Sewer contractors must record the inside of every manhole they look after, without sending anyone down. We fit out their pickups and need a manhole sewer inspection system that deploys from the truck. One person parks near an open manhole, places the equipment over it, and lowers a camera head that records the whole wall and measures its shape. Pictures must keep a known heading and depth, and reach a tablet by radio.

Trucks and crews differ, so we want a complete unit that bolts to our standard bed mount and runs from the truck's generator. The head may be stowed separately for the road. An emergency stop must cut all driven motion and hold the load.

| Need | Target or limit |
|---|---|
| Volume | 30 a year |
| Works cost | under US$30,000 |
| Depth below road | at least 25 m |
| Lowering and lifting speed | at least 0.25 m/s |
| Manhole centre | anywhere 0.7 to 1.0 m from mount centre, behind the truck |
| Manhole frame | 600 mm clear; at least 75 mm free all round |
| Bed mount (fixed) | four M12 on a 200 mm square, 830 mm above road |
| Clearance over road when swinging out | at least 200 mm |
| Static moment on mount | at most 1,000 N m |
| Total mass | at most 110 kg |
| Anything lifted by hand | at most 15 kg |
| Parking slope | up to 4° |
| Road shock, stowed | ±1 g upright, ±0.5 g level |
| Supply | 120 V, 350 W average |
| Protection | electrics IP54; camera head IP67 |
| Air temperature | -15 to +50 °C |

## Design

**What loads the mount**

I allow 11.4 kg for the probe and 44.5 kg for the winch box, both estimates until weighed. At 1.2 m reach they give 56 × 9.81 × 1.2 = 660 N m. The arm's own weight brings the mount to about 770 N m. On the road the probe is off, but the box weighs double at +1 g and pulls sideways at 0.5 g.

**Reaching a manhole the driver did not hit exactly**

A fixed 1.0 m boom serves one circle and misses a manhole at 0.7 m by 300 mm. Two 600 mm links reach 0.46 to 1.2 m. Motors on the pivots would spare the operator little: on a 4° slope the swing needs 770 × sin 4° = 54 N m, or 45 N at the box. So the arm is pushed by hand and clamped.

The links are 50 × 75 × 4 mm S235 tube, with a section modulus of about 18 cm³, so 770 N m gives 43 MPa. The pivots settle the design. A solid 30 mm journal would see 290 MPa, beyond the yield of 304 stainless. I use 60 mm journals with a 44 mm bore: 52 MPa nominal. The R2.5 root fillet raises this to an estimated 170 MPa, still to be tested. Two bronze bushes, 69 mm apart, carry 11 kN each, about 6 MPa.

Each clamp squeezes a slotted plate at 70 mm radius. With 100 N on the 108 mm lever, an M12 stud gives about 4.5 kN. Two faces at 0.15 friction then hold 94 N m. The shoe's peg meets the slot's ends, which are the stops. For travel a 12 mm plunger pins each folded link.

**Keeping the head from spinning**

One round cable for load and data is simplest. At 8 mm diameter and 25 m it needs 37 turns, 296 mm wide, on a 210 mm drum, so it would fit. But nothing stops the head turning on it. Three wires, 201 mm from the axis at the box and 64 mm at the probe, pull it back. At 25 m that is 112 × 0.201 × 0.064 / 25 = 0.06 N m per radian. This is weak, so the probe's computer also has an inertial sensor.

The wires are 1.2 mm stainless 7×7 rope. All three lie in one layer on one drum, so they pay out alike and the probe stays plumb. Thirty metres take 45 turns at 1.5 mm pitch, a 68 mm stroke. A Tr12×3 screw, chained 1:2 from the drum, moves the guide sheaves by exactly that pitch.

Power and data go down a flat 15 × 1.3 mm tether on its own narrow reel. A slip ring at the hub passes both.

**Driving drum and reel**

Tension is highest at the top, where the wires splay 37°: 112 / cos 37° = 140 N, or 15 N m at 0.106 m radius. The 150 W gear motor gives 18 N m, so 36 N m through the 2:1 chain; I rate the drum at 28 N m. At 30 rpm the wire runs at 0.33 m/s. A planetary gear motor lies along the drum; it slides in slots to tension the chain. A spring-applied brake on the motor has to hold the load, 15 / 2 = 7.5 N m at the gearbox's output; its torque must still be specified.

The reel has a 40 W motor with brake, a 12:1 gearhead and a 90:20 gear pair. Its rated 4.1 N m pulls 34 N on a full coil, enough to keep the tether taut.

The reel's brake must also catch the probe if the drum's chain breaks. A 0.2 N m brake would hold only 0.2 × 12 × 4.5 / 0.121 = 89 N on a full coil, less than the probe's 112 N. I use 0.5 N m, which holds 0.5 × 12 × 4.5 / 0.121 = 223 N, twice the probe's weight. This puts 6 / 0.010 = 600 N on the pinion's teeth, about 375 MPa at their roots. That is too much for brass, so the pinion is hardened 420 stainless steel. The 7075 aluminium gear sees about 270 MPa. A flat in the pinion's bore takes the torque, as a set screw alone would slip. With 30 m out the coil's radius is only 49 mm and the brake can pull 27 / 0.049 = 550 N, so the tether's end is rated at 800 N.

**Wet wires beside dry electronics**

The wires bring water into the box. Sealing the whole box would need tight seals on moving wires. Instead the winch bay drains, and a bent aluminium bulkhead with sponge seals closes off the electrics. Roof and walls lie on 3 mm EPDM sponge, squeezed to 2 mm by a spacer at each screw. Motors, slip ring and sensors in the wet bay are bought sealed.

**Seeing the whole wall**

Four 130° cameras look sideways, a quarter turn apart; one looks up and one down. Each has a depth sensor beside it. At a 300 mm radius each side view covers roughly 110° where 90° is needed. Two LED rings shine through acrylic light guides.

The probe's housings are nylon between aluminium ends. An aluminium tie rod clamps them through a spring, because nylon grows about 1.5 mm more over 45 °C. O-rings close the joints.

**Making thirty a year**

Moulds or castings would not pay back at this volume and cost. Panels and plates are flat and laser-cut. Links and post are sawn tube. Bearing housings and sheaves are turned with their fits in one chucking. The probe's shells and the wire guides are sintered PA12, machined where they seal or carry bearings. Only the box's corner section needs its own extrusion die.

Motors, chains, bearings, lead screw, slip ring, supplies, cameras and controls are bought.

**Cables, assembly and service**

The mains cable follows the post and links in clips, with a loop at each pivot, to a plug on the roof. The controls, all but the antenna, hang on one multi-pole plug with a service loop, so their plate can be laid aside.

The arm is welded, bored and stacked first. The winch is built between its two side plates, lowered onto the floor, and followed by the bulkhead, roof and walls. End hatches and floor hatches give access later. The probe is built from its foot upward and hung on with four ball lock pins. For the road it is unpinned and strapped into a dock beside the post.

**Check against the brief**

- Volume: not shown. No piece that we make needs a mould, but the hours for thirty units a year have to be worked out.
- Cost: not costed; parts and hours must be priced against US$30,000. The hand-moved arm, flat laser-cut panels and printed shells serve it.
- Depth: met. Travel is 30 m from 230 mm above the road, so 29.8 m against 25 m.
- Known heading and depth: to be tested. The inertial sensor gives the heading; a measuring sheave on the middle wire, read by a magnetic encoder, gives the depth.
- Whole wall and shape: to be tested. The side cameras overlap, but the depth sensors' field of view has still to be specified.
- Radio to the tablet: to be tested. The tether's Ethernet feeds an access point with an antenna.
- Speed: met, 0.33 m/s against 0.25 m/s, with 15 of 28 N m used.
- Manhole position: met, 0.46 to 1.2 m covers 0.7 to 1.0 m.
- Frame: missed. The three wires leave 300 - 201 = 99 mm, but the tether's outer edge comes down 265 mm from the probe's axis and leaves only about 35 mm. Frames near 500 mm would rub it. Before release the tether must come down at least 40 mm further in, with its outer edge within 300 - 75 = 225 mm of the axis. A guide under the floor can't push it there, because the ribbon would have to bend edgeways. How drum, side plate and reel can be rearranged to bring it in has still to be worked out, and the model doesn't have it yet.
- Mount: met, four 13.5 mm holes for M12 on a 200 mm square.
- Road clearance: met by estimate, 230 - 20 = 210 mm against 200 mm. The 20 mm is an estimate for droop and a 4° slope. The winch can lift the probe 40 mm more.
- Moment: met by estimate, 770 of 1,000 N m.
- Mass: met by estimate. The budget is 80 kg, but adding up the pieces gives about 91 kg against 110 kg; to be weighed.
- Hand lift: met by estimate for the probe, 11.4 of 15 kg. The 44.5 kg winch box needs a hoist to mount or remove.
- Slope: to be tested. Clamp grip depends on friction. The box levels within 5°, by hand, at each set-up.
- Road shock: to be tested. The hanger's 40 × 24 mm tongue sees an estimated ±25 MPa.
- Supply: to be tested. Winch 90 W, reel 50 W, probe 110 W and controls 22 W make about 310 W through the supplies.
- IP54, IP67 and temperature: to be tested. The probe's inside temperature must be worked out first: at +50 °C its sealed, mostly nylon shell has to shed about 110 W, mainly through its aluminium ends.
- Emergency stop: to be tested. It opens the contactor to both drives, and both brakes close.

Trade-offs and an open hazard remain. Near the top the splayed wires lift the probe about a fifth faster than they wind, so the control board has to correct the depth reading there by the wires' known splay. If the drum's chain breaks, only the reel's brake can hold the probe. The chain therefore needs regular inspection. That can't rule out a break, so the control board closes the brake when the measuring sheave outruns the motor. No unit may ship until a drop test with the chain off, near the top and at full depth, confirms that the brake catches the probe. Undocking and pinning the probe adds work at every site.

design.py (build123d, millimetres) builds the pieces and their assembly, and ends with product, the parts list, where each made piece names the folder of its shop programs. Its other words: bodies: what moves as one, the first standing still; joins: how the copies of a body hold; joints: a tree, each at 0 in the pose drawn; stops: copies that meet at the end of a range; couples: gears, screws, belts and cables; cables: drawn only; order: each copy with the way it comes from, and how far; show: about six seconds of the product at work; stands: false if it is held, hung or bolted down; mounted: what a wall, door or bench holds; digs: goes into the ground; yearly: how many are made in a year; spec: the ratings, loads, sizes and flows of such a product; drives: what moves each axis; tools: tool points with their payload; unit: two parts of one bought reducer or screw. Part 1 of 6:

FILE: design.py
"""Vehicle-mounted manhole scanner: swing arm, three-wire winch box and six-camera probe."""
import math
from contextlib import contextmanager

from build123d import *


# ---------------------------------------------------------------- standards
PITCH = {2.5: 0.45, 3: 0.5, 4: 0.7, 5: 0.8, 6: 1.0, 8: 1.25, 10: 1.5, 12: 1.75, 16: 2.0}
CORE = {2.5: 2.05, 3: 2.5, 4: 3.3, 5: 4.2, 6: 5.0, 8: 6.8, 10: 8.5, 12: 10.2, 16: 14.0}  # tap drills
CLEAR = {2.5: 2.9, 3: 3.4, 4: 4.5, 5: 5.5, 6: 6.6, 8: 9.0, 10: 11.0, 12: 13.5}  # ISO 273 medium
BUTTON_HEAD = {2.5: (4.7, 1.4), 3: (5.7, 1.65), 4: (7.6, 2.2), 5: (9.5, 2.75), 6: (10.5, 3.3), 8: (14, 4.4), 10: (17.5, 5.5)}  # ISO 7380
CAP_HEAD = {3: 5.5, 4: 7, 5: 8.5, 6: 10, 8: 13, 10: 16}  # ISO 4762
NUT = {4: (7, 3.2, 5), 6: (10, 5.2, 7), 8: (13, 6.8, 9.2), 10: (16, 8.4, 11.4)}  # ISO 10511: across flats, hexagon, overall
WASHER = {5: (5.3, 10, 1), 6: (6.4, 12, 1.6), 10: (10.5, 20, 2), 12: (13, 24, 2.5)}  # ISO 7089
CLINCH = {3: (4.2, 6.3, 1.5), 4: (5.4, 7.9, 2)}  # shank, body, height
BEARING = {"688": (8, 10.6, 16, 5), "608": (8, 12.5, 22, 7), "6000": (10, 15.1, 26, 8), "6804": (20, 23.8, 32, 7), "6005": (25, 32, 47, 12)}  # bore, inner ring, outside, width
INSERT_D, INSERT_HOLE = 4, 6.5  # brass heat-set insert M3x4
GROOVE_W, GROOVE_DEEP, CORD = 3.4, 1.9, 2.5  # ISO 3601 groove for a 2.5 O-ring
SEAL_LEAD_IN = (0.9, 2.5)  # 20 degrees, where an O-ring enters its bore
BONDED_SEAL, BONDED_T = {5: (5.7, 9), 6: (6.7, 10)}, 1  # bore and outside
GASKET_FREE, GASKET_T = 3, 2  # soft closed-cell EPDM sponge (ASTM D1056 2A1), as cut and as squeezed
GASKET_SPACER = {3: (3.2, 6), 4: (4.3, 6), 8: (8.4, 12)}  # bore and outside; one stands in the sponge at each screw, and takes its force
SHOULDER_D, SHOULDER_LEN, SHOULDER_HEAD, SHOULDER_THREAD = 8, 25, (13, 5.5), (6, 11)  # ISO 7379 shoulder screw
BORE_CLIP, BORE_CLIP_GROOVE = (21.6, 1.2), (27.2, 1.3)  # DIN 472 circlip for a 26 bore
LEAD_IN, BEARING_GRIP, NYLON_GRIP = 0.5, 0.01, 0.05  # bearing seats are N7 and k6; tighter in nylon
EDGE_BREAK = 0.3  # chamfer on the cut edges of roof, floor, walls, end hatches and control plate; smaller plates are tumbled

# ---------------------------------------------------------------- swing arm
INNER_LEN, OUTER_LEN = 600, 600
INNER_ANGLE, OUTER_ANGLE = 30.5, -16  # headings of the links
INNER_TOP, OUTER_TOP = 1165, 1277
SWING_RANGE, ELBOW_RANGE, HANGER_RANGE = 90, 135, 90  # to each side
TUBE_W, TUBE_H, TUBE_WALL, TUBE_R = 50, 75, 4, 6
KNUCKLE_D, KNUCKLE_ABOVE, KNUCKLE_BELOW = 90, 14, 85  # about the link's top face
KNUCKLE_BORE, JOURNAL_D, BUSH_LEN, BUSH_FLANGE = 70, 60, 30, 3
COLLAR_H, SPIGOT_LEN, SPINDLE_MOUTH, SPINDLE_HOLLOW, SPINDLE_DEEP = 8, 26, 70, 44, 106
JOURNAL_FILLET, BUSH_CHAMFER, SPINDLE_WEB = 2.5, 3, 18  # the journal's root and the web under it carry the arm's moment; the bush clears the fillet
FRICTION_T, PIVOT_CAP_H, CAP_DOWEL_R = 2, 8, 17
POST_WALL, SOCKET_ABOVE = 4, 10
TAB_W, TAB_T, TAB_REACH = 40, 12, 66
STOP_T, STOP_LUG_R = 6, 87
LOCK_R, LOCK_STUD, LOCK_SLOT, LOCK_OPEN, SHOE_W, SHOE_H, SHOE_GUIDE_T = 70, 12, 17, 45, 25, 18, 15  # clamps of swing and elbow
SHOE_PEG_D, SHOE_PEG_H = 16, 5.5  # it runs in the slot and meets its ends
PLUNGER_ANGLE, PLUNGER_THREAD, PLUNGER_NECK, PLUNGER_PIN, PLUNGER_STROKE = 40, 20, 17, 12, 10  # travel locks of swing and elbow
SLOT_COVER_T, SLOT_COVER_GAP, SLOT_COVER_IN_R, SLOT_COVER_SCREW = 2.5, 1, 52, (98, 13)  # finger guards
NIPPLE_ANGLE, NIPPLE_Z = 135, -35  # feeds the room between a knuckle's bushes
STOP_PIN_R, STOP_PIN_HEAD, STOP_PIN_LEN = 75, 24, 25  # ISO 7379 shoulder screw 16 x 25
BASE_Z, BASE_W, BASE_T, BASE_BOLTS = 600, 250, 12, 200  # the truck's bed
GUSSET_W, GUSSET_H, GUSSET_T = 72, 150, 6
INLET_AT, INLET_H, INLET_SCREWS, BASE_EARTH_AT = (-42, 88), 110, 60, (-58, 30)
DOCK_AT, DOCK_T, DOCK_HOLE, DOCK_PAD_R, DOCK_BAR_W, DOCK_TONGUE_W = (-60, -220), 6, 18, 17, 14, 80  # the probe travels beside the post
SADDLE_Z, SADDLE_R, SADDLE_W, SADDLE_HORN, SADDLE_NECK, SADDLE_WINDOW = 365, 84, 20, 40, 64, 64  # just over the probe's centre of mass
STRAP, STRAP_SLOT, TRIM_T, TRIM_LIP = (20, 1.2), (26, 6), 4, (8, 1.5)
STRAP_SLOTS = [(SADDLE_HORN / 2, s * (SADDLE_R + SADDLE_W / 2)) for s in (1, -1)]
LINK_CLIPS, POST_CLIP_Z = (190, 410), 230
VENT_AT, VENT_THREAD, DRAIN_D, LINK_DRAINS = (490, -55), 10, 8, (116, 540)  # the vent is plugged; the drains lie in the underside
TUBE_END, NOTCH_FROM = 48, 38  # the tubes end this far short of the hanger's axis and of a knuckle's
BLOCK_W, BLOCK_H, BLOCK_FROM, BLOCK_TO = 40, 64, -150, -50  # enters the tightest tube to EN 10219, over its seam
TONGUE_T, TONGUE_R, TONGUE_DROP, TONGUE_FROM = 24, 26, 8, -54  # outside the tube the tongue swells below the block
TONGUE_BLEND, HEEL_BLEND = 20, 10  # over and under its root: 26 MPa for each g along the link
REBATE, REBATE_TO, REBATE_CUTTER = 2, -47, 12  # clears the tube's inner corners
BLOCK_SCREWS, CROSS_BOLT = (-75, -128), (-102, -37)
CLAMP_FROM, CLAMP_TO, CLAMP_T = -142, -54, 6
HANGER_D, HANGER_BORE, HANGER_WASHER_D, HANGER_WASHER_T = 25, 32, 41, 5
HANGER_W, HANGER_T, HANGER_BOLTS = 126, 8, 100
LEVEL_GAP, LEVEL_BALL, LEVEL_SEAT, LEVEL_HOLE, LEVEL_WASHER_T, LEVEL_SCREW_LEN = 8, 20, 16, 12, 6, 55  # the box is set level within 5 degrees
BUBBLE_AT = (150, -60)
CASTLE_H, SPLIT_PIN_D, SPLIT_PIN_UP = 15, 3.2, 12.5  # DIN 935 and ISO 1234
DRAG_D, DRAG_SPRING_H = 50, 2  # disc spring under the hanger, 2.85 free
ELBOW = (-OUTER_LEN * math.cos(math.radians(OUTER_ANGLE)), -OUTER_LEN * math.sin(math.radians(OUTER_ANGLE)))
SWING = (ELBOW[0] - INNER_LEN * math.cos(math.radians(INNER_ANGLE)), ELBOW[1] - INNER_LEN * math.sin(math.radians(INNER_ANGLE)))
SEAT_DROP = KNUCKLE_BELOW + BUSH_FLANGE  # from a link's top face to the collar that carries it
JOURNAL_LEN = SEAT_DROP + KNUCKLE_ABOVE + BUSH_FLANGE
POST_LEN = INNER_TOP - SEAT_DROP - COLLAR_H - STOP_T - BASE_Z - BASE_T
BLOCK_TOP, BLOCK_BOTTOM = -TUBE_WALL, -TUBE_WALL - BLOCK_H
TONGUE_BOTTOM = BLOCK_BOTTOM - TONGUE_DROP
TONGUE_TOP = TONGUE_BOTTOM + TONGUE_T

# ---------------------------------------------------------------- winch box (z from its underside)
BOX_X, BOX_Y, BOX_H, BOX_Z, BOX_R = 450, 570, 330, 800, 25
FLOOR_T, SKIN = 3, 2
PANEL_SEAT = SKIN + GASKET_T  # rails and lips lie this far inside the walls
CORNER_W, CORNER_LIP, CORNER_WALL, LIP_T, CORNER_SCREW, CORNER_PORT = 39, 63, 3, 4, 54, 20
WALL_TOP = BOX_H - SKIN - GASKET_T  # posts and rails end under the roof's gasket
WALL_H = WALL_TOP - FLOOR_T
CORNER_SCREW_Z = (15, 165, 315)
RAIL_H, RAIL_W, RAIL_T, RAIL_SCREW_UP, RAIL_SCREW_IN, RAIL_GAP = 20, 20, 4, 15, 12, 0.3  # sealant fills the gap at each end
GASKET_HALF = 6  # a wall's gasket is a narrow band along its screws, so that the sheet stays flat between them
END_RAIL_SCREWS, SIDE_RAIL_SCREWS = (-153, 0, 153), (-187, 0, 187)
END_DECK_SCREWS, SIDE_DECK_SCREWS = (-140, -50, 50, 140), (-200, -70, 70, 200)
LEG_D, LEG_H = 36, 50
HATCH_W, HATCH_H, HATCH_Z, HATCH_R = 306, 143, 106, 15
HATCH_SCREWS = [(x, s * z) for s in (1, -1) for x, z in ((-141, 58), (0, 64), (141, 58))]
DISH_W, DISH_H, DISH_Z, DISH_T, WELL_W, WELL_H, WELL_DEEP = 144, 114, 249, 1.2, 110, 84, 13
DISH_SCREWS = [(-60, 46), (0, 51), (60, 46), (64, 0), (60, -46), (0, -51), (-60, -46), (-64, 0)]
BAIL_W, BAIL_DROP, BAIL_D, BAIL_PIVOT = 94, 54, 7, (32, -5.5)  # pivot: up from the dish's middle, out from the panel
PLATE_W, PLATE_H, PLATE_T, PLATE_Z, PLATE_R = 350, 144, 3, 227, 14  # control plate
PLATE_SMALL_SCREWS = [(y, s * 67) for s in (1, -1) for y in (-121, 0, 121)] + [(-170, 0), (170, 0)]
PLATE_SCREWS = [(a * 147, b * 58) for a in (1, -1) for b in (1, -1)]
GUARD_Y, GUARD_SPAN, GUARD_H, GUARD_D, GUARD_BEND = 161, 102, 34, 8, 14
BUTTONS = [(y, z) for y in (-88, 56) for z in (28, -7, -45)]
LAMPS_LIT, LAMPS_DARK = [(-61, 28), (83, 28), (83, -7), (83, -45), (126, 10)], [(-61, -7), (-61, -45)]
RESET_AT, KEY_AT, STOP_AT, SOCKET_AT = (126, -21), (-138, 0), (0, 9), (-2, -42)
PANEL_THREADS = {6: (0.5, 6.2), 12: (0.75, 12.2), 16: (1, 16.2), 22: (1, 22.3)}  # pitch and cut-out; 22.3 to IEC 60947-5-1
PANEL_TAIL, STOP_TAIL = 20, 34  # how far buttons and lamps stand behind the plate
TETHER_HATCH, TETHER_OPENING, TETHER_SLOT = (-130, 46, -264.5, -125), (-108, 30, -260, -148), (-33, -15, -258, -172)  # x from, x to, y from, y to
DRAIN_HATCH, DRAIN_OPENING = (65, 200, -110, 110), (87, 158, -88, 88)
TETHER_HATCH_SCREWS = [(x, y) for x in (-121, 38) for y in (-245, -137)] + [(-42, -135)]
DRAIN_HATCH_SCREWS = [(x, y) for x in (75, 190) for y in (-100, 0, 100)]
MAINS_AT, MAINS_THREAD, FLOOR_EARTH_AT, BREATHER_AT = (18, 108), 20, (186, 190), (186, -150)
MAINS_PLUG, MAINS_TAIL = (45, 39), 38  # the plug's cable leaves this far out and up, the socket's this far down
CLIP_EYE = (13, 5.5)  # a clipped cable lies this far beside the screw and off the wall

# ---------------------------------------------------------------- winch, all
WIRE_D, WIRE_PITCH, TRAVEL, LIFT = 1.2, 1.5, 30000, 40  # 3/64 inch 7x7 rope; below and above the drawn height
DRUM_AT, DRUM_D, DRUM_WALL, DRUM_LEN, DRUM_FLANGE_D, DRUM_LIP = (-90, 185), 210, 4, 430, 230, 3
DRUM_SEAT_D, DRUM_RIM, DRUM_HUB_D, DRUM_HUB_LEN, DRUM_SCREW_IN = 204, 12, 48, 28, 6
SHAFT_D, SHAFT_MID_D, SHAFT_END_D = 25, 28, 20
SIDE_Y, SIDE_T, SIDE_FROM, SIDE_TO = 221, 8, -200, 160  # inner faces of the side plates
SIDE_FOOT_SCREWS, SIDE_EDGE_SCREWS = (-160, 70, 140), (50, 165, 290)
SIDE_SILL, TETHER_DOOR = 32, (-48, 8, 52)  # under the lowest window; the tether's way through the reel plate: x from, x to, top
HOUSING_D, HOUSING_FLANGE_D, HOUSING_FLANGE_T, HOUSING_PCD = 56, 76, 6, 66
DRUM_WINDOW_D, DRUM_WINDOW_R = 52, 62
BEAM_W, BEAM_T, BEAM_SCREWS, BEAM_WINDOWS = 120, 15, (-25, 25), (-135, 135)
ROLLER_D, ROLLER_CORE_D, ROLLER_SQUEEZE, ROLLER_LEN = 40, 24, 2, DRUM_LEN - 2  # its foam keeps the turns on the drum when the wires go slack
TIE_D, TIES = 16, [(-182, 25), tuple(v + s * ((DRUM_D + ROLLER_D) / 2 + WIRE_D - ROLLER_SQUEEZE) * math.sqrt(0.5) for v, s in zip(DRUM_AT, (-1, 1)))]
ROD_SPIGOT_D, ROD_SPIGOT_LEN = 12, 3.5  # ties and guide rods stand in bored seats of the side plates
CHAIN_PITCH, CHAIN_LINKS, CHAIN_CENTRES, WHEEL_TEETH, PINION_TEETH, TOOTH_W = 9.525, 60, 176.6, 30, 15, 5.3  # ISO 606 06B-1; taut at 177.1
MOTOR_ANGLE, SCREW_ANGLE = -30, 15  # about the drum
MAIN_CHAIN_Y, LEVEL_CHAIN_Y, WHEEL_BORE = 247, 262, 32
MOTOR_PILOT, MOTOR_PCD, MOTOR_SLIDE = 40, 56, 4  # the motor slides in slots to take up its chain
LEAD, LEAD_D, NUT_D, NUT_PCD = 3, 12, 18, 26  # Tr12x3, left-hand
SCREW_SHOULDER_Y = SIDE_Y - 0.1  # its bearings are pressed on up to here, and leave it 0.2 of end play between the side plates
SCREW_SEAT_D = BEARING["608"][2] + 0.01  # H7: the outer rings slide in by hand
ROD_D, RODS = 16, [(72, 270), (122, 220)]
ROD_BORE, ROD_FLOAT = ROD_D + 0.15, 1  # a block's upper bore is a slot toward the lower one, so that the acetal may grow and shrink
SHEAVE_R, SHEAVE_OUT_D, SHEAVE_W, AXLE_D = 20, 48, 10, 10  # SHEAVE_R: to the middle of the wire
SHEAVE_HUB_D, SHEAVE_HUB_TO = 32, 7  # the hub carries the circlip
CHEEK_IN, KEEPER_GAP, HOOD_R = 7.5, 0.6, 28  # wipers and yokes: their hoods follow the rim closer than a wire is thick
ROPE_GROOVE = (7.6, 2)  # its width at the rim and at the root
CARRIAGE_T, CARRIAGE_BOX, CARRIAGE_BAY = 20, (56, 134, 204), (99, 238, 293)  # x from, x to, z from; the room of a sheave: x from, z from, z to
BAR_X, BAR_T, BAR_H, BAR_SCREWS, BAR_END, TARGET_Y = 110, 10, 20, (-5, 5), 9, 45  # joins the blocks and carries the swivels
SWIVEL_RISE, SWIVEL_D, SWIVEL_SHIM = 36, 22, 3  # a level wind sheave hangs this far under its swivel
YOKE_W, YOKE_BOSS_R, YOKE_HOOD = 22, 10, (-20, 95)
SHEAVE_WASHER_T = 3
SHIM_LEN, STUD_REACH = 6.5, 8  # beside a sheave's inner ring; from the middle of an overhung sheave to its bracket
SLACK_BOX, SLACK_W, SLACK_SCREWS = (64, 108, 302, 322), 21, [(78, 314), (98, 314)]  # a switch over each wire
SLACK_PIVOT, SLACK_ROLLER_X, SLACK_ROLLER_D, SLACK_DROP = (100, 298), 72, 10, 12
PROBE_X, WIRE_ANGLES, OUTLET_R, OUTLET_Z = 45, (180, 60, -60), 181, 28
OUTLET_BACK, OUTLET_FRONT, OUTLET_GAP, OUTLET_W, OUTLET_H, OUTLET_SCREWS = -43, 12, 21.1, 37, 36, [(-36, -10), (-36, 10)]
WIPER_D, WIPER_LEN, WIPER_W, WIPER_BOSS_R, WIPER_PLUG = 20, 52, 20, 11, (10, 8)
WIPER_HOOD, REAR_HOOD = (-25, 25), (-25, 125)  # degrees round the sheave, from where the wire leaves it
FLEET_Z, FLEET_STAGGER, FLEET_T, FLEET_H, FLEET_SCREWS = 94, 28, 8, 44, (-12, 12)  # a sheave on each side of each wire takes the level wind's lean and sets it plumb
FLEET_WINDOW = (94, 26)
METER_Z, METER_SCREWS, METER_BRACKET, METER_T = 32, (-15, 15), (56, 40, 60), 8
METER_TRACK_R, METER_GUARD_GAP, METER_GUARD_T, METER_GUARD_SCREWS = 18, 0.5, 14, [(-22, 6), (22, 6)]
HOME_AT = (PROBE_X - 50, 45)
REEL_AT, REEL_Y, REEL_FLANGE_D, REEL_CORE_D, REEL_W, REEL_PCD, REEL_SEAT_D = (55, 160), -232, 252, 90, 16, 72, 40
REEL_HOUSING_D, REEL_HOUSING_PCD, SLIP_RING_PCD = 44, 52, 38
GEAR_MODULE, GEAR_TEETH, REEL_PINION_TEETH, GEAR_W, REEL_PINION_W, BACKLASH = 1, 90, 20, 6, 5, 0.1
REEL_MOTOR_PILOT, REEL_MOTOR_PCD = 25, 34
KEYHOLE_R, KEYHOLE_D, KEYHOLE_SLOT, KEYHOLE_FLARE = 28, 12.5, 6, 4  # takes the stop that is moulded on the tether's inner end
TETHER_W, TETHER_T, TETHER_COIL_R = 15, 1.3, 121
GUIDE_X, GUIDE_REACH, GUIDE_BOSS_R, GUIDE_NOSE, GUIDE_RANGE = -60, 48, 8.5, (27, 43, 30), 60  # the tether's swivelling fairlead; its nose: x from, x to, depth
GUIDE_BRACKET, GUIDE_SCREWS, GUIDE_WIPER_T = (12, 29, 30), (-9, 9), 2
TETHER_ROLLER, TETHER_FLANGE, TETHER_ROLLER_PLAY = (26, 16), (30, 1.5), 0.3  # diameter and width of the tread and of a flange
BULKHEAD_W, SEAL_GAP, SEAL_FREE, SEAL_LIP = 470, 3, 4.1, 2  # sponge seal round the bulkhead, as squeezed and as sold
BULKHEAD_Z, BULKHEAD_DEEP = (FLOOR_T + SEAL_GAP, BOX_H - SKIN - SEAL_GAP), BOX_X / 2 - PANEL_SEAT - LIP_T - SEAL_GAP - SIDE_TO
UNITS = {  # on the bulkhead: middle (y, z), then length, width, depth
    "Winch supply": ((100, 50), (220, 76, 33)), "Probe supply": ((113, 120), (194, 55, 26)),
    "Mains terminals": ((188, 250), (40, 70, 34)), "Safety relay": ((-188, 235), (40, 80, 38)), "Contactor": ((-184, 298), (48, 36, 38)),
    "Winch drive": ((95, 205), (90, 56, 18)), "Reel drive": ((-95, 205), (90, 56, 18)), "Panel socket": ((0, 208), (56, 18, 10)),
    "Network switch": ((-95, 292), (80, 46, 18)), "Access point": ((12, 297), (60, 36, 14)), "Shunt regulator": ((-184, 170), (48, 36, 18))}
PANEL_PLUG, PANEL_PLUG_SCREWS = (38, 16, 20), [(-23.5, 0), (23.5, 0)]  # D-sub 25
BOARD_AT, BOARD_SIZE, BOARD_T, STANDOFF_H = (-122, 92), (150, 100), 1.6, 8
GROMMETS, GROMMET_HOLE = [(70, 162), (-70, 162), (-60, 24), (-92, 250)], 20
GLAND_AT, GLAND_THREAD = (92, 250), 16  # the mains lead passes between guide rod and lead screw, where no block comes
LIMIT_SCREWS, LIMIT_LEAD = (-13, 13), 7  # the sensor switches this far ahead of its middle
BOARD_PLUGS = {"buttons": (-48, 41), "lamps": (-20, 41), "relay": (-67, 25), "home": (3, 41), "far limit": (18, 41), "network": (35, 41), "reel drive": (53, 41),
               "winch drive": (66, 25), "brake": (66, 5), "supply": (66, -20), "encoder": (52, -41), "slack": (34, -41)}
TURN_LEN = math.pi * (DRUM_D + WIRE_D)
STROKE = TRAVEL / TURN_LEN * WIRE_PITCH
CARRIAGE_Y = -round(STROKE / 2)  # the drum is full
BAY_Y = round((OUTLET_R + SHEAVE_R) * math.sin(math.radians(60)))
WIRE_X = PROBE_X + (OUTLET_R + SHEAVE_R) / 2  # the plane in which the three wires come down
AXLE_AT = (WIRE_X - SHEAVE_R, DRUM_AT[1] + (DRUM_D + WIRE_D) / 2 - SHEAVE_R)
MOTOR_AT, SCREW_AT = [(DRUM_AT[0] + CHAIN_CENTRES * math.cos(math.radians(a)), DRUM_AT[1] + CHAIN_CENTRES * math.sin(math.radians(a))) for a in (MOTOR_ANGLE, SCREW_ANGLE)]
REEL_MOTOR_AT = (REEL_AT[0], REEL_AT[1] - GEAR_MODULE * (GEAR_TEETH + REEL_PINION_TEETH) / 2)
TETHER_Y = REEL_Y - GEAR_W - SKIN - REEL_W / 2
BEAM_Z = BOX_H - SKIN - BEAM_T / 2
BLOCK_OFF = (SLACK_W + CARRIAGE_T) / 2  # from a wire to the block beside it
BAYS = [(-BAY_Y, 1), (0, 1), (BAY_Y, -1)]  # each wire's place on the carriage, and the side on which its block stands
SWIVEL_AT = (BAR_X + BAR_T, AXLE_AT[1] + SWIVEL_RISE)
YOKE_AXLE = (AXLE_AT[0] - SWIVEL_AT[0], -SWIVEL_RISE)  # from its swivel's seat
LIMIT_AT = (TARGET_Y - CARRIAGE_Y + LIMIT_LEAD, SWIVEL_AT[1])
FLEET_X = WIRE_X - STUD_REACH - FLEET_T / 2
FLEET_SHEAVES = [(y + s * SHEAVE_R, FLEET_Z + s * FLEET_STAGGER / 2) for y, _ in BAYS for s in (-1, 1)]  # each keeps the wire in the other's groove
GUIDE_Z = REEL_AT[1] - TETHER_COIL_R - 1  # the fairlead swivels about the tether as it leaves the full coil
TETHER_BEND_R = (TETHER_ROLLER[0] + TETHER_T) / 2
GUIDE_AXLE = (GUIDE_REACH, -TETHER_BEND_R)  # from its swivel's seat
HUB_IN = DRUM_LEN / 2 - DRUM_HUB_LEN  # the drum shaft's shoulders
KEY_Y, KEY_LEN, END_KEY_Y, END_KEY_LEN = 203, 25, 248, 28
KEYWAYS = [(-KEY_Y, KEY_LEN, 8, SHAFT_D / 2 - 4), (KEY_Y, KEY_LEN, 8, SHAFT_D / 2 - 4), (END_KEY_Y, END_KEY_LEN, 6, SHAFT_END_D / 2 - 3.5)]  # middle, length, width, floor

# ---------------------------------------------------------------- probe (z from its feet)
FEET_H, FEET_X, FEET_Y = 15, 100, 76
FOOT_R, FOOT_FLAT, SOLE_T, FOOT_RING_H, FOOT_H = 109, 87, 6, 15, 33
FOOT_CHAMFER, FOOT_SLOPE = 9, 26  # the slope of its two flats, from upright
FOOT_HOLLOW_R, FOOT_HOLLOW_H, FOOT_BORE_D = 56, 24, 84
FOOT_SCREW_R, FOOT_SCREW_ANGLES = 97, (13, 42, 138, 167, 193, 222, 318, 347)
LIGHT_BORE_R, SMALL_SEAL_R, LARGE_SEAL_R = 78, 82, 98.5
LED_OUT_R, LED_IN_R, LED_SCREW_R, LED_SPACER_H = 76, 60, 68, 80
FOOT_Z = FEET_H + SOLE_T + FOOT_RING_H
HOUSING_Z = FOOT_Z + FOOT_H
LOWER_BOX, UPPER_BOX, BAND_BOX = (-52, 57, -60, 56), (-57, 35, -57, 35), (-60, 35, -62, 35)  # x from, x to, y from, y to
BAND_Z, BAND_TOP, HOUSING_TOP = 204, 236, 335
EAR_T, EAR_SCREWS = 4, [(63, 36), (42, 62), (-65, -44), (-38, -66)]
NECK_AT, NECK_D, NECK_H = (-11, -11), 72, 15
BODY_R, BODY_TOP, BODY_SKIRT, BODY_SPIGOT_D = 80, 449, 240, 150
FRONT_CUT, BACK_CUT, CUT_FROM = (243, 49.5), (278, 47.5), 12  # slanted cuts of the body: height on the axis, slope
COVER_HALF, COVER_TOP, COVER_SCREW_ANGLE, COVER_SCREW_Z, COVER_IN_R, COVER_T = 37, 440, 32, (333, 378, 430), 78, 3
POCKET_X, POCKET_Z = 52, 395  # vent pocket behind the cover
CAP_R, CAP_COLLAR_R, CAP_CONE_Z, CAP_TOP = 114, 85, (455, 482), 558
FACET_R, FACET_Y = 202, 103
CAP_BORE_R, DECK_Z, DECK_T, DECK_SCREW_R, DECK_SCREWS, DECK_SCREW_Z = 94, 474, 5, 89, 14, 462.5
LID_RING_R, LID_RING_H, LID_R, LID_T, LID_SCREW_R = 116, 21, 109, 6, 104
LID_SCREW_ANGLES = (18, 50, 130, 162, 198, 230, 310, 342)
LID_Z = CAP_TOP + LID_RING_H
GRIP_ANGLE, GRIP_OUT, GRIP_SPAN, GRIP_H, GRIP_D, GRIP_BEND = 73, 84, 114, 33, 6, 10
ANCHOR_R, EYE_H, FORK_LEN, FORK_W, FORK_PIN_LEN, PLUG_AT, PLUG_H = 64, 13, 46, 16, 21, (-48, -18), 32
TETHER_POST_AT, TETHER_POST_H, TETHER_HEADING, TETHER_LEAN, BOOT_Z = (-50, -40), 30, -100, 34, (16, 54)
BAND_SCREW, SIDE_SCREW_Y, SIDE_SCREW_Z, CUT_SCREWS = (2, 210), 33, (94, 126, 158), [(46, -30), (46, 3)]
SIDE_TAB, FRONT_RIB = (50, 61, 42, 58, 155, 161), (-29, -24, 3, 82, 149)  # the rib: x from, x to, height, z from, z to
SIDE_SEAM, LEDGE_RIB = (28, 1, 0.6), (3, (-9, 97), (-26, 84))  # the seam: y, width, depth; the rib: width, then x and z at the pod and at the wall
PAD_ANGLE, PAD_HALF, PAD_T, PAD_Z = 217, 16, 2, (288, 326)
POD_W, POD_H, POD_T, POD_CLIP, POD_BORDER, POD_DEEP, POD_FRONT = 66, 92, 4.5, 16, 10, 22, 2.5
POD_WALL, POD_ROOM_CLIP, POD_THREAD, POD_DRILL = 2, 9, 4.25, 5  # lid and sole are tapped blind
POD_SEAL, POD_GROOVE, POD_GROOVE_OFF = (73, 1.5), (2.2, 1.1), 2.3  # an O-ring in the flange, which is screwed down hard on its seat
POD_SCREWS = [(s * 29, s * v) for s in (1, -1) for v in (27, -7, -42)]
POD_RIB, POD_RIB_SCREWS, GLASS_T = (2.5, 10.5), (-15, 15), 1.5
POD_PANES = [[(-19, 12.5), (-6, 12.5), (-6, 32), (-19, 32)], [(-1, 12.5), (19, 12.5), (19, 24), (11, 32), (-1, 32)],
             [(19, 0.5), (0, 0.5), (-3, -3), (-10, -3), (-13, 0.5), (-19, 0.5), (-19, -24), (-11, -32), (19, -32)]]
LENS_AT, DEPTH_AT, CAMERA_SCREWS, DEPTH_SCREWS = (5, -14), (-2, 21), (-10, 10), (-13, 13)
SIDE_PODS = [((15, -48, 141), -90), ((35, -24, 232), 0), ((-24, 35, 268), 90), ((-44, 12, 152), 180)]  # seat and heading
RANGER_AT = (47, 0)
SPINE_D, BRIDGE_LEN, BRIDGE_W, BRIDGE_T = 12, 108, 18, 10
SPRING_WIRE, SPRING_D, SPRING_TURNS, SPRING_LEN, SPRING_FREE = 3.2, 20, 6, 24, 31  # 330 N on the spine
PEG_W, PEG_Y = 8, (69, 74)  # clocks the cap on the body
DECK_UNITS = {"Computer": ((0, 36), (84, 50, 26)), "Converter": ((0, 38), (61, 44, 13))}
HUB_AT, HUB_SIZE, HUB_JACK = (0, 6), (64, 36, 14), (4, 3)  # on the computer
HUB_PORTS = [(s * x, y) for s in (-1, 1) for x in (22.5, 13.5, 4.5) for y in (-8, 8)]
PROBE_BOARD_AT, PROBE_BOARD_SIZE, DECK_WAYS = (0, -44), (80, 56), [(-62, -4), (62, -4)]
PROBE_PLUGS = {"supply": (24, 20), "computer": (9, 21), "hub": (-9, 21), "foot ring": (-25, 21), "cap ring": (-32, 4)}
LED_PLUG = (-66, 0)
SEALS = {"Plate seal": 162, "Rim seal": 195, "Foot neck seal": 78, "Body neck seal": 66, "Cap seal": 143}  # bores of the O-rings; the last three stretch 2 to 3%
SPINE_Z = FOOT_Z + FOOT_HOLLOW_H
EYE_Z = LID_Z + LID_T + EYE_H
SPLAY = math.degrees(math.atan2(OUTLET_R - ANCHOR_R, BOX_Z + OUTLET_Z - EYE_Z) + math.asin(SHEAVE_R / math.hypot(OUTLET_R - ANCHOR_R, BOX_Z + OUTLET_Z - EYE_Z)))

# ---------------------------------------------------------------- modelling helpers
UP, DOWN, RIGHT, LEFT, BACK, FRONT = (0, 0, 1), (0, 0, -1), (1, 0, 0), (-1, 0, 0), (0, 1, 0), (0, -1, 0)
ON, UNDER = (Align.CENTER, Align.CENTER, Align.MIN), (Align.CENTER, Align.CENTER, Align.MAX)
CUT = Mode.SUBTRACT
FLIP = Rot(180, 0, 0)


def at(point, z=UP, x=None):
    """A place whose z axis points the given way."""
    return Plane(origin=point, z_dir=z, x_dir=x or (BACK if abs(z[0]) > 0.99 else RIGHT if abs(z[0]) < 1e-9 else UP)).location


def polar(r, angle, about=(0, 0)):
    return about[0] + r * math.cos(math.radians(angle)), about[1] + r * math.sin(math.radians(angle))


def ring(r, count, start=0, about=(0, 0)):
    return [polar(r, start + k * 360 / count, about) for k in range(count)]


def corners(x, y):
    return [(x, y), (-x, y), (-x, -y), (x, -y)]


def shifted(points, by):
    return [(x + by[0], y + by[1]) for x, y in points]


def level(points, z, way=UP):
    """Places at height z on a face that looks up or down."""
    return [at((x, y, z), way) for x, y in points]


def radial(r, angle, z):
    return at((*polar(r, angle), z), (*polar(1, angle), 0))


def outline(points, plane=Plane.XY):
    """A closed polygon as a sketch."""
    turn = sum(a[0] * b[1] - a[1] * b[0] for a, b in zip(points, [*points[1:], points[0]]))
    with BuildSketch(plane) as sketch:
        Polygon(*(points if turn > 0 else points[::-1]), align=None)
    return sketch.sketch


def rounded(points, r, plane=Plane.XY):
    with BuildSketch(plane) as sketch:
        add(outline(points))
        fillet(sketch.vertices(), r)
    return sketch.sketch


def turned(points, mode=Mode.ADD):
    """Revolves a half section of (radius, z) about the z axis."""
    revolve(outline(points, Plane.XZ), Axis.Z, mode=mode)


def disc(d, z0, z1, about=(0, 0), mode=Mode.ADD):
    with Locations((*about, min(z0, z1))):
        Cylinder(d / 2, abs(z1 - z0), align=ON, mode=mode)


def block(x0, x1, y0, y1, z0, z1, mode=Mode.ADD):
    with Locations(((x0 + x1) / 2, (y0 + y1) / 2, (z0 + z1) / 2)):
        Box(abs(x1 - x0), abs(y1 - y0), abs(z1 - z0), mode=mode)


def hexagon(flats, z0, z1, mode=Mode.ADD):
    extrude(outline(ring(flats / math.sqrt(3), 6), Plane.XY.offset(min(z0, z1))), abs(z1 - z0), mode=mode)


def holes(places, d, depth):
    """Holes that go in along each place's -z."""
    with Locations(*places):
        Cylinder(d / 2, depth, align=UNDER, mode=CUT)


def tapped(places, size, depth):
    """Blind metric threads, drilled three pitches deeper."""
    holes(places, size, depth)
    holes(places, CORE[size], depth + 3 * PITCH[size])


def countersunk(places, size, depth):
    """Clearance holes for ISO 10642 screws."""
    r, mouth = CLEAR[size] / 2, 1.125 * size
    with BuildPart(mode=Mode.PRIVATE) as tool:
        turned([(0, -depth), (r, -depth), (r, r - mouth), (mouth + 0.5, 0.5), (0, 0.5)])
    with Locations(*places):
        add(tool.part, mode=CUT)


def ball_seat(place):
    """A 90 degree countersink for the levelling ball."""
    with BuildPart(mode=Mode.PRIVATE) as tool:
        turned([(0, -BEAM_T), (2.5, -BEAM_T), (2.5, 2.5 - LEVEL_SEAT / 2), (LEVEL_SEAT / 2, 0), (0, 0)])
    with Locations(place):
        add(tool.part, mode=CUT)


def circles(points, d):
    """Round holes in the sketch at hand."""
    with Locations(*points):
        Circle(d / 2, mode=CUT)


def window(x0, x1, y0, y1, r, mode=CUT):
    with Locations(((x0 + x1) / 2, (y0 + y1) / 2)):
        RectangleRounded(x1 - x0, y1 - y0, r, mode=mode)


def groove(r, z0, z1):
    """A face groove for an O-ring."""
    turned([(r - GROOVE_W / 2, z0), (r + GROOVE_W / 2, z0), (r + GROOVE_W / 2, z1), (r - GROOVE_W / 2, z1)], CUT)


def tube(outside, inside, length):
    with BuildPart() as piece:
        disc(outside, 0, length)
        disc(inside, 0, length, mode=CUT)
    return piece.part


def flanged_bush(bore, outside, flange, length):
    """The flange lies on z = 0, the sleeve points down."""
    with BuildPart() as piece:
        turned([(bore / 2, -length), (outside / 2 - LEAD_IN, -length), (outside / 2, LEAD_IN - length), (outside / 2, 0), (flange / 2, 0), (flange / 2, BUSH_FLANGE), (bore / 2, BUSH_FLANGE)])
    return piece.part


def loop_handle(span, height, d, bend, thread):
    """A rod bent to a U, its tapped feet on z = 0."""
    top = height - d / 2
    with BuildPart() as piece:
        with BuildLine(Plane.XZ) as path:
            FilletPolyline((-span / 2, 0), (-span / 2, top), (span / 2, top), (span / 2, 0), radius=bend)
        with BuildSketch():
            with Locations((-span / 2, 0)):
                Circle(d / 2)
        sweep(path=path.line)
        tapped(level([(-span / 2, 0), (span / 2, 0)], 0, DOWN), thread, 2 * thread)
    return piece.part


def gear_outline(teeth, plane):
    """Involute teeth of 20 degrees, one of them on +x."""
    pitch = GEAR_MODULE * teeth / 2
    base, root, tip = pitch * math.cos(math.radians(20)), pitch - 1.25 * GEAR_MODULE, pitch + GEAR_MODULE
    involute = lambda r: math.sqrt(max((r / base) ** 2 - 1, 0)) - math.acos(min(base / r, 1))
    half = lambda r: math.degrees((math.pi * GEAR_MODULE / 2 - BACKLASH) / (2 * pitch) + involute(pitch) - involute(r))
    start = max(root, base)
    radii = (start, (start + tip) / 2, tip)
    with BuildLine(mode=Mode.PRIVATE) as tooth:
        for side in (-1, 1):
            ThreePointArc(*[polar(r, side * half(r)) for r in radii])
            if start > root:
                Line(polar(root, side * half(start)), polar(start, side * half(start)))
        ThreePointArc(polar(tip, -half(tip)), (tip, 0), polar(tip, half(tip)))
        Line(polar(root, half(start)), polar(root, 360 / teeth - half(start)))
    with BuildSketch(plane) as sketch:
        make_face([edge.rotate(Axis.Z, k * 360 / teeth) for k in range(teeth) for edge in tooth.edges()])
    return sketch.sketch


# ================================================================ made pieces: swing arm
INLET_FEET = shifted([(0, -INLET_SCREWS / 2), (0, INLET_SCREWS / 2)], INLET_AT)


def make_base_plate():
    with BuildPart() as piece:
        with BuildSketch():
            RectangleRounded(BASE_W, BASE_W, 15)
            circles(corners(BASE_BOLTS / 2, BASE_BOLTS / 2), CLEAR[12])
            circles([(0, 0)], 70)  # drains the post
            circles(INLET_FEET + [BASE_EARTH_AT], 4)
        extrude(amount=BASE_T)
    return piece.part


def make_post():
    with BuildPart() as piece:
        add(tube(KNUCKLE_D, KNUCKLE_D - 2 * POST_WALL, POST_LEN))
        holes([at((0, KNUCKLE_D / 2, POST_CLIP_Z), BACK)], 4, 2 * POST_WALL)
    return piece.part


def make_gusset():
    with BuildPart() as piece:
        extrude(outline([(10, 0), (GUSSET_W, 0), (GUSSET_W, 12), (12, GUSSET_H), (0, GUSSET_H), (0, 10)]), GUSSET_T)
    return piece.part


def make_dock_frame():
    """Lies on the truck's bed and takes the probe's four feet; its origin is on the probe's axis."""
    edge = -BASE_W / 2 - DOCK_AT[1]
    with BuildPart() as piece:
        with BuildSketch():
            for a, b in zip(FEET, FEET[1:] + FEET[:1]):
                SlotCenterPoint(((a[0] + b[0]) / 2, (a[1] + b[1]) / 2), b, DOCK_BAR_W)
            with Locations(*FEET):
                Circle(DOCK_PAD_R)
            with Locations((0, edge)):
                Rectangle(DOCK_TONGUE_W, edge - FEET_Y + 2 * DOCK_PAD_R, align=(Align.CENTER, Align.MAX))
            circles(FEET, DOCK_HOLE)
        extrude(amount=DOCK_T)
    return piece.part


def make_dock_saddle():
    """A fork for the probe's body, which opens toward +x; its neck is welded to the post."""
    post, outside = -math.hypot(*DOCK_AT), SADDLE_R + SADDLE_W
    with BuildPart() as piece:
        with BuildSketch():
            add(sector(outside, 180, 90))
            Polygon((post, -SADDLE_NECK / 2), polar(outside, 235), polar(outside, 125), (post, SADDLE_NECK / 2), align=None)
            for _, y in STRAP_SLOTS:
                window(-SADDLE_HORN / 2, SADDLE_HORN, y - SADDLE_W / 2, y + SADDLE_W / 2, 8, Mode.ADD)
            circles([(0, 0)], 2 * SADDLE_R)
            circles([(post, 0)], KNUCKLE_D)
            circles([((post + KNUCKLE_D / 2 - SADDLE_R) / 2, 0)], SADDLE_WINDOW)
            with Locations(*STRAP_SLOTS):
                SlotOverall(*STRAP_SLOT, mode=CUT)
        extrude(amount=DOCK_T)
    return piece.part


def sector(r, middle, half):
    """A slice of a disc."""
    with BuildSketch() as sketch:
        with BuildLine():
            ThreePointArc(polar(r, middle - half), polar(r, middle), polar(r, middle + half))
            Polyline(polar(r, middle + half), (0, 0), polar(r, middle - half))
        make_face()
    return sketch.sketch


def slotted_plate(free):
    """The ends of its slot stop the link 'free' degrees to each side of +x; folded to the left one, the link is pinned for travel."""
    end = free - math.degrees((LOCK_SLOT - SHOE_PEG_D) / 2 / LOCK_R)
    with BuildPart() as piece:
        with BuildSketch():
            Circle(STOP_LUG_R)
            circles([(0, 0)], KNUCKLE_D - 2 * POST_WALL + 0.2)
            circles([polar(LOCK_R, free + PLUNGER_ANGLE)], PLUNGER_PIN + 0.5)
            with BuildLine(mode=Mode.PRIVATE) as track:
                ThreePointArc(polar(LOCK_R, -end), (LOCK_R, 0), polar(LOCK_R, end))
            SlotArc(track.wire(), LOCK_SLOT, mode=CUT)
        extrude(amount=STOP_T)
    return piece.part


def make_swing_stop():
    return slotted_plate(SWING_RANGE)


def make_elbow_stop():
    return slotted_plate(ELBOW_RANGE)


def make_hanger_stop():
    """A ring with a lug toward -x, which the stop pin meets at both ends of the range."""
    with BuildPart() as piece:
        with BuildSketch():
            add(sector(STOP_LUG_R, 180, 180 - HANGER_RANGE - math.degrees(math.asin(STOP_PIN_HEAD / 2 / STOP_PIN_R))))
            Circle(35)
            circles([(0, 0)], 40.4)
            with PolarLocations(math.hypot(*LEVEL_SCREWS[0]) + 15, 4, 45):  # the levelling screws go in here
                SlotCenterToCenter(30, 34, mode=CUT)
        extrude(amount=STOP_T)
    return piece.part


PLUNGER_AT = polar(LOCK_R, PLUNGER_ANGLE)
SLOT_COVER_SCREWS = [(SLOT_COVER_SCREW[0], s * SLOT_COVER_SCREW[1]) for s in (1, -1)]


def make_shoe_guide():
    """Welded under a link, about its pivot; the shoe floats in it, so that the clamp pinches the plate without bending it."""
    near, far, half = KNUCKLE_D / 2 + 2, SLOT_COVER_SCREW[0] + 8, SHOE_W / 2 + 9.5
    with BuildPart() as piece:
        with BuildSketch() as plan:
            Polygon((near, -half), (far, -half), (far, half), (near + 22, PLUNGER_AT[1] + 19), (near - 10, PLUNGER_AT[1] + 19), (near - 10, 32), (near, 12), align=None)
            fillet(plan.vertices(), 4)
            with Locations((LOCK_R, 0)):
                Rectangle(SHOE_W + 0.8, SHOE_W + 0.8, mode=CUT)
            circles([PLUNGER_AT], PLUNGER_THREAD)
            circles(SLOT_COVER_SCREWS, 4)
        extrude(amount=SHOE_GUIDE_T)
    return piece.part


def make_clamp_shoe():
    with BuildPart() as piece:
        Box(SHOE_W, SHOE_W, SHOE_H, align=ON)
        disc(SHOE_PEG_D, -SHOE_PEG_H, 0)
        disc(LOCK_STUD, -SHOE_PEG_H, SHOE_H, mode=CUT)
    return piece.part


SLOT_COVER_EAR, SLOT_COVER_JOINT = (5, SEAT_DROP + COLLAR_H - TUBE_H - SHOE_GUIDE_T), -SLOT_COVER_SCREW[0]  # thickness of its rear and front ears


def slot_cover(side):
    """Half of a ring that turns with the link and shuts the slot in; z = 0 is the slotted plate's top face."""
    rim, top, low = STOP_LUG_R + SLOT_COVER_GAP, SLOT_COVER_GAP, -STOP_T - SLOT_COVER_GAP
    t, (rear, front), reach = SLOT_COVER_T, SLOT_COVER_EAR, SLOT_COVER_SCREW[0] + 7
    with BuildPart() as piece:
        turned([(SLOT_COVER_IN_R, low - t), (rim + t, low - t), (rim + t, top + t), (SLOT_COVER_IN_R, top + t), (SLOT_COVER_IN_R, top), (rim, top), (rim, low), (SLOT_COVER_IN_R, low)])
        block(rim, reach, 0, side * (SLOT_COVER_SCREW[1] + 7), 0, front)
        block(-reach, -rim, 0, side * rear, low - t, top + t)
        block(-2 * reach, 2 * reach, 0, -side * reach, 2 * low, 2 * front, CUT)
        block(LOCK_R - SHOE_W / 2 - 1, LOCK_R + SHOE_W / 2 + 1, 0, side * (SHOE_W / 2 + 1), 0, front, CUT)
        disc(WASHER[12][1] + 2, 2 * low, 0, (LOCK_R, 0), CUT)
        holes(level(SLOT_COVER_SCREWS, front), CLEAR[4], front)
        holes([at((SLOT_COVER_JOINT, rear, -STOP_T / 2), BACK)], CLEAR[4], 2 * rear)
        if side > 0:
            disc(PLUNGER_PIN + 2, 0, front, PLUNGER_AT, CUT)
    return piece.part


def make_far_slot_cover():
    return slot_cover(1)


def make_near_slot_cover():
    return slot_cover(-1)


def make_spindle():
    """z = 0 is the thrust face of its collar. The bushes close by 0.07 as they are pressed in, and run greased."""
    journal, spigot, low = JOURNAL_D / 2 - 0.08, KNUCKLE_D / 2 - POST_WALL - 0.25, -COLLAR_H - SPIGOT_LEN
    with BuildPart() as piece:
        turned([(0, low), (spigot - 1, low), (spigot, low + 1), (spigot, -COLLAR_H), (KNUCKLE_D / 2, -COLLAR_H), (KNUCKLE_D / 2, 0),
                (journal, 0), (journal, JOURNAL_LEN - 1), (journal - 1, JOURNAL_LEN), (0, JOURNAL_LEN)])
        fillet(piece.edges().filter_by(GeomType.CIRCLE).sort_by_distance((journal, 0, 0))[0], JOURNAL_FILLET)
        holes([at((0, 0, low), DOWN)], SPINDLE_HOLLOW, SPINDLE_DEEP)
        holes([at((0, 0, low), DOWN)], SPINDLE_MOUTH, -low - SPINDLE_WEB)
        tapped([at((0, 0, JOURNAL_LEN))], 10, 20)
        holes([at((CAP_DOWEL_R, 0, JOURNAL_LEN))], 6, 14)
    return piece.part


def make_knuckle(allowance=0):
    """z = 0 is the top face of its link. The allowance is bored out after welding."""
    r, bore = KNUCKLE_D / 2, KNUCKLE_BORE / 2
    with BuildPart() as piece:
        turned([(bore - allowance, -KNUCKLE_BELOW), (r - 1, -KNUCKLE_BELOW), (r, 1 - KNUCKLE_BELOW), (r, KNUCKLE_ABOVE), (bore + LEAD_IN, KNUCKLE_ABOVE),
                (bore - allowance, KNUCKLE_ABOVE - LEAD_IN - allowance)])
        holes([radial(r, NIPPLE_ANGLE, NIPPLE_Z)], 6, r - bore + 2)
    return piece.part


def make_pivot_bush():
    with BuildPart() as piece:
        add(flanged_bush(JOURNAL_D, KNUCKLE_BORE + 0.09, KNUCKLE_D - 2, BUSH_LEN))
        chamfer(piece.faces().sort_by(Axis.Z)[-1].inner_wires()[0].edges(), BUSH_CHAMFER)
    return piece.part


def make_friction_washer():
    return tube(KNUCKLE_D - 2, JOURNAL_D + 1, FRICTION_T)


def make_pivot_cap():
    r = KNUCKLE_D / 2
    with BuildPart() as piece:
        turned([(CLEAR[10] / 2, 0), (JOURNAL_D / 2, 0), (r, 0), (r, PIVOT_CAP_H - 1.5), (r - 1.5, PIVOT_CAP_H), (CLEAR[10] / 2, PIVOT_CAP_H)])
        holes([at((CAP_DOWEL_R, 0, 0), DOWN)], 6.2, 5)
    return piece.part

def make_knuckle_tab():
    with BuildPart() as piece:
        with BuildSketch():
            window(0, TAB_REACH, -TAB_W / 2, TAB_W / 2, 5, Mode.ADD)
            circles([(0, 0)], KNUCKLE_D)
        extrude(amount=TAB_T)
    return piece.part


def link_tube(length, drains):
    """A rectangular tube along x, notched for the knuckle at x = 0, its top face on z = 0."""
    with BuildPart() as piece:
        with BuildSketch(Plane.YZ.offset(NOTCH_FROM)):
            with Locations((0, -TUBE_H / 2)):
                RectangleRounded(TUBE_W, TUBE_H, TUBE_R)
                RectangleRounded(TUBE_W - 2 * TUBE_WALL, TUBE_H - 2 * TUBE_WALL, TUBE_R - TUBE_WALL, mode=CUT)
        extrude(amount=length - NOTCH_FROM)
        disc(KNUCKLE_D, -TUBE_H, 0, mode=CUT)
        holes([at((x, TUBE_W / 2, -TUBE_H / 2), BACK) for x in LINK_CLIPS], 4, TUBE_WALL)
        holes([at((x, 0, -TUBE_H), DOWN) for x in drains], DRAIN_D, TUBE_WALL)
    return piece.part


def make_inner_link():
    with BuildPart() as piece:
        add(link_tube(INNER_LEN - NOTCH_FROM, LINK_DRAINS))
        disc(KNUCKLE_D, -TUBE_H, 0, (INNER_LEN, 0), CUT)
        holes([at((VENT_AT[0], -TUBE_W / 2, VENT_AT[1]), FRONT)], VENT_THREAD, TUBE_WALL)  # the cavity wax goes in here
    return piece.part


def make_outer_link():
    with BuildPart() as piece:
        add(link_tube(OUTER_LEN - TUBE_END, LINK_DRAINS[:1]))  # its far end is open
        holes(level([(OUTER_LEN + x, 0) for x in BLOCK_SCREWS], 0), CLEAR[8], TUBE_WALL)
        holes([at((OUTER_LEN - STOP_PIN_R, 0, -TUBE_H), DOWN)], 17, TUBE_WALL)
        holes([at((OUTER_LEN + CROSS_BOLT[0], -TUBE_W / 2, CROSS_BOLT[1]), FRONT)], CLEAR[10], TUBE_W)
    return piece.part


def make_elbow_socket():
    return tube(KNUCKLE_D, KNUCKLE_D - 2 * POST_WALL, TUBE_H + 2 * SOCKET_ABOVE)


def make_hanger_block():
    """Its origin is on the hanger's axis, level with the link's top face."""
    reach = 2 * TONGUE_R
    with BuildPart() as piece:
        with BuildSketch(Plane.XY.offset(TONGUE_BOTTOM)) as plan:
            with Locations((BLOCK_FROM / 2, 0)):
                Rectangle(-BLOCK_FROM, BLOCK_W)
            Circle(TONGUE_R)
            fillet([v for v in plan.vertices() if -TONGUE_R < v.X < 0], 12)
            fillet(plan.vertices().group_by(Axis.X)[0], 3)
        extrude(amount=BLOCK_TOP - TONGUE_BOTTOM)
        with BuildSketch(Plane.XZ):
            window(BLOCK_TO, reach, TONGUE_TOP, reach, TONGUE_BLEND, Mode.ADD)
            window(BLOCK_FROM - reach, TONGUE_FROM + HEEL_BLEND, BLOCK_BOTTOM - reach, BLOCK_BOTTOM, HEEL_BLEND, Mode.ADD)
        extrude(amount=reach, both=True, mode=CUT)
        disc(HANGER_BORE, TONGUE_BOTTOM, 0, mode=CUT)
        tapped(level([(x, 0) for x in BLOCK_SCREWS], BLOCK_TOP), 8, 18)
        tapped([at((-STOP_PIN_R, 0, BLOCK_BOTTOM), DOWN)], 12, 21)
        for z, way in ((BLOCK_BOTTOM + REBATE, -1), (BLOCK_TOP - REBATE, 1)):
            with BuildSketch(Plane.XY.offset(z)):
                with Locations(*[((BLOCK_FROM + REBATE_TO) / 2, s * (BLOCK_W / 2 - REBATE + REBATE_CUTTER / 2)) for s in (1, -1)]):
                    SlotCenterToCenter(REBATE_TO - BLOCK_FROM, REBATE_CUTTER)
            extrude(amount=way * (REBATE + TONGUE_DROP), mode=CUT)
        holes([at((CROSS_BOLT[0], -BLOCK_W / 2, CROSS_BOLT[1]), FRONT)], CLEAR[10], BLOCK_W)
    return piece.part


def make_clamp_plate():
    with BuildPart() as piece:
        with BuildSketch():
            window(CLAMP_FROM, CLAMP_TO, TUBE_R - TUBE_W / 2, TUBE_W / 2 - TUBE_R, 4, Mode.ADD)
            circles([(x, 0) for x in BLOCK_SCREWS], CLEAR[8])
        extrude(amount=CLAMP_T)
    return piece.part


def make_hanger_bush():
    return flanged_bush(HANGER_D, HANGER_BORE + 0.07, HANGER_WASHER_D, TONGUE_T)


def make_hanger_friction_washer():
    return tube(DRAG_D, HANGER_D + 0.6, FRICTION_T)


LEVEL_SCREWS = corners(HANGER_BOLTS / 2, HANGER_BOLTS / 2)
HANGER_NECK = OUTER_TOP + TONGUE_BOTTOM - FRICTION_T - DRAG_SPRING_H - BOX_Z - BOX_H  # heights on the hanger pin, from the roof
HANGER_HEAD = OUTER_TOP + TONGUE_TOP + BUSH_FLANGE - BOX_Z - BOX_H
HANGER_STOP_Z = round(OUTER_TOP + BLOCK_BOTTOM - STOP_PIN_LEN - STOP_T - 2 - BOX_Z - BOX_H)


BALL_RISE = (LEVEL_BALL * math.sqrt(2) - LEVEL_SEAT) / 2  # from the mouth of a seat to the ball's middle
HANGER_FOOT, HANGER_COLLAR = 2 * BALL_RISE - SKIN, LEVEL_GAP + HANGER_T
SPLIT_PIN_Z = HANGER_HEAD + HANGER_WASHER_T + SPLIT_PIN_UP


def make_hanger_pin():
    r, end = HANGER_D / 2 - 0.06, HANGER_HEAD + 23
    with BuildPart() as piece:
        turned([(0, HANGER_FOOT), (19, HANGER_FOOT), (20, HANGER_FOOT + 1), (20, HANGER_COLLAR), (25, HANGER_COLLAR), (25, HANGER_STOP_Z), (20, HANGER_STOP_Z), (20, HANGER_NECK),
                (r, HANGER_NECK), (r, HANGER_HEAD - LEAD_IN), (r - LEAD_IN, HANGER_HEAD), (6, HANGER_HEAD), (6, end - 1.2), (4.8, end), (0, end)])
        ball_seat(at((0, 0, HANGER_FOOT), DOWN))
        holes([radial(6, 90, SPLIT_PIN_Z)], SPLIT_PIN_D, 12)
    return piece.part


def make_hanger_plate():
    with BuildPart() as piece:
        with BuildSketch():
            RectangleRounded(HANGER_W, HANGER_W, 12)
            circles(LEVEL_SCREWS, LEVEL_HOLE)
            circles([(0, 0)], 40.4)
        extrude(amount=HANGER_T)
    return piece.part


def make_hanger_washer():
    with BuildPart() as piece:
        r = HANGER_WASHER_D / 2
        turned([(6.25, 0), (r, 0), (r, HANGER_WASHER_T - 1), (r - 1, HANGER_WASHER_T), (6.25, HANGER_WASHER_T)])
    return piece.part


# ================================================================ made pieces: enclosure
CORNER_PORTS = corners(BOX_X / 2 - CORNER_PORT, BOX_Y / 2 - CORNER_PORT)
RAIL_SCREWS = ([(x, s * (BOX_Y / 2 - PANEL_SEAT - RAIL_SCREW_IN)) for s in (1, -1) for x in END_DECK_SCREWS]
               + [(s * (BOX_X / 2 - PANEL_SEAT - RAIL_SCREW_IN), y) for s in (1, -1) for y in SIDE_DECK_SCREWS])
RAIL_SCREW_Z = (FLOOR_T + RAIL_SCREW_UP, WALL_TOP - RAIL_SCREW_UP)
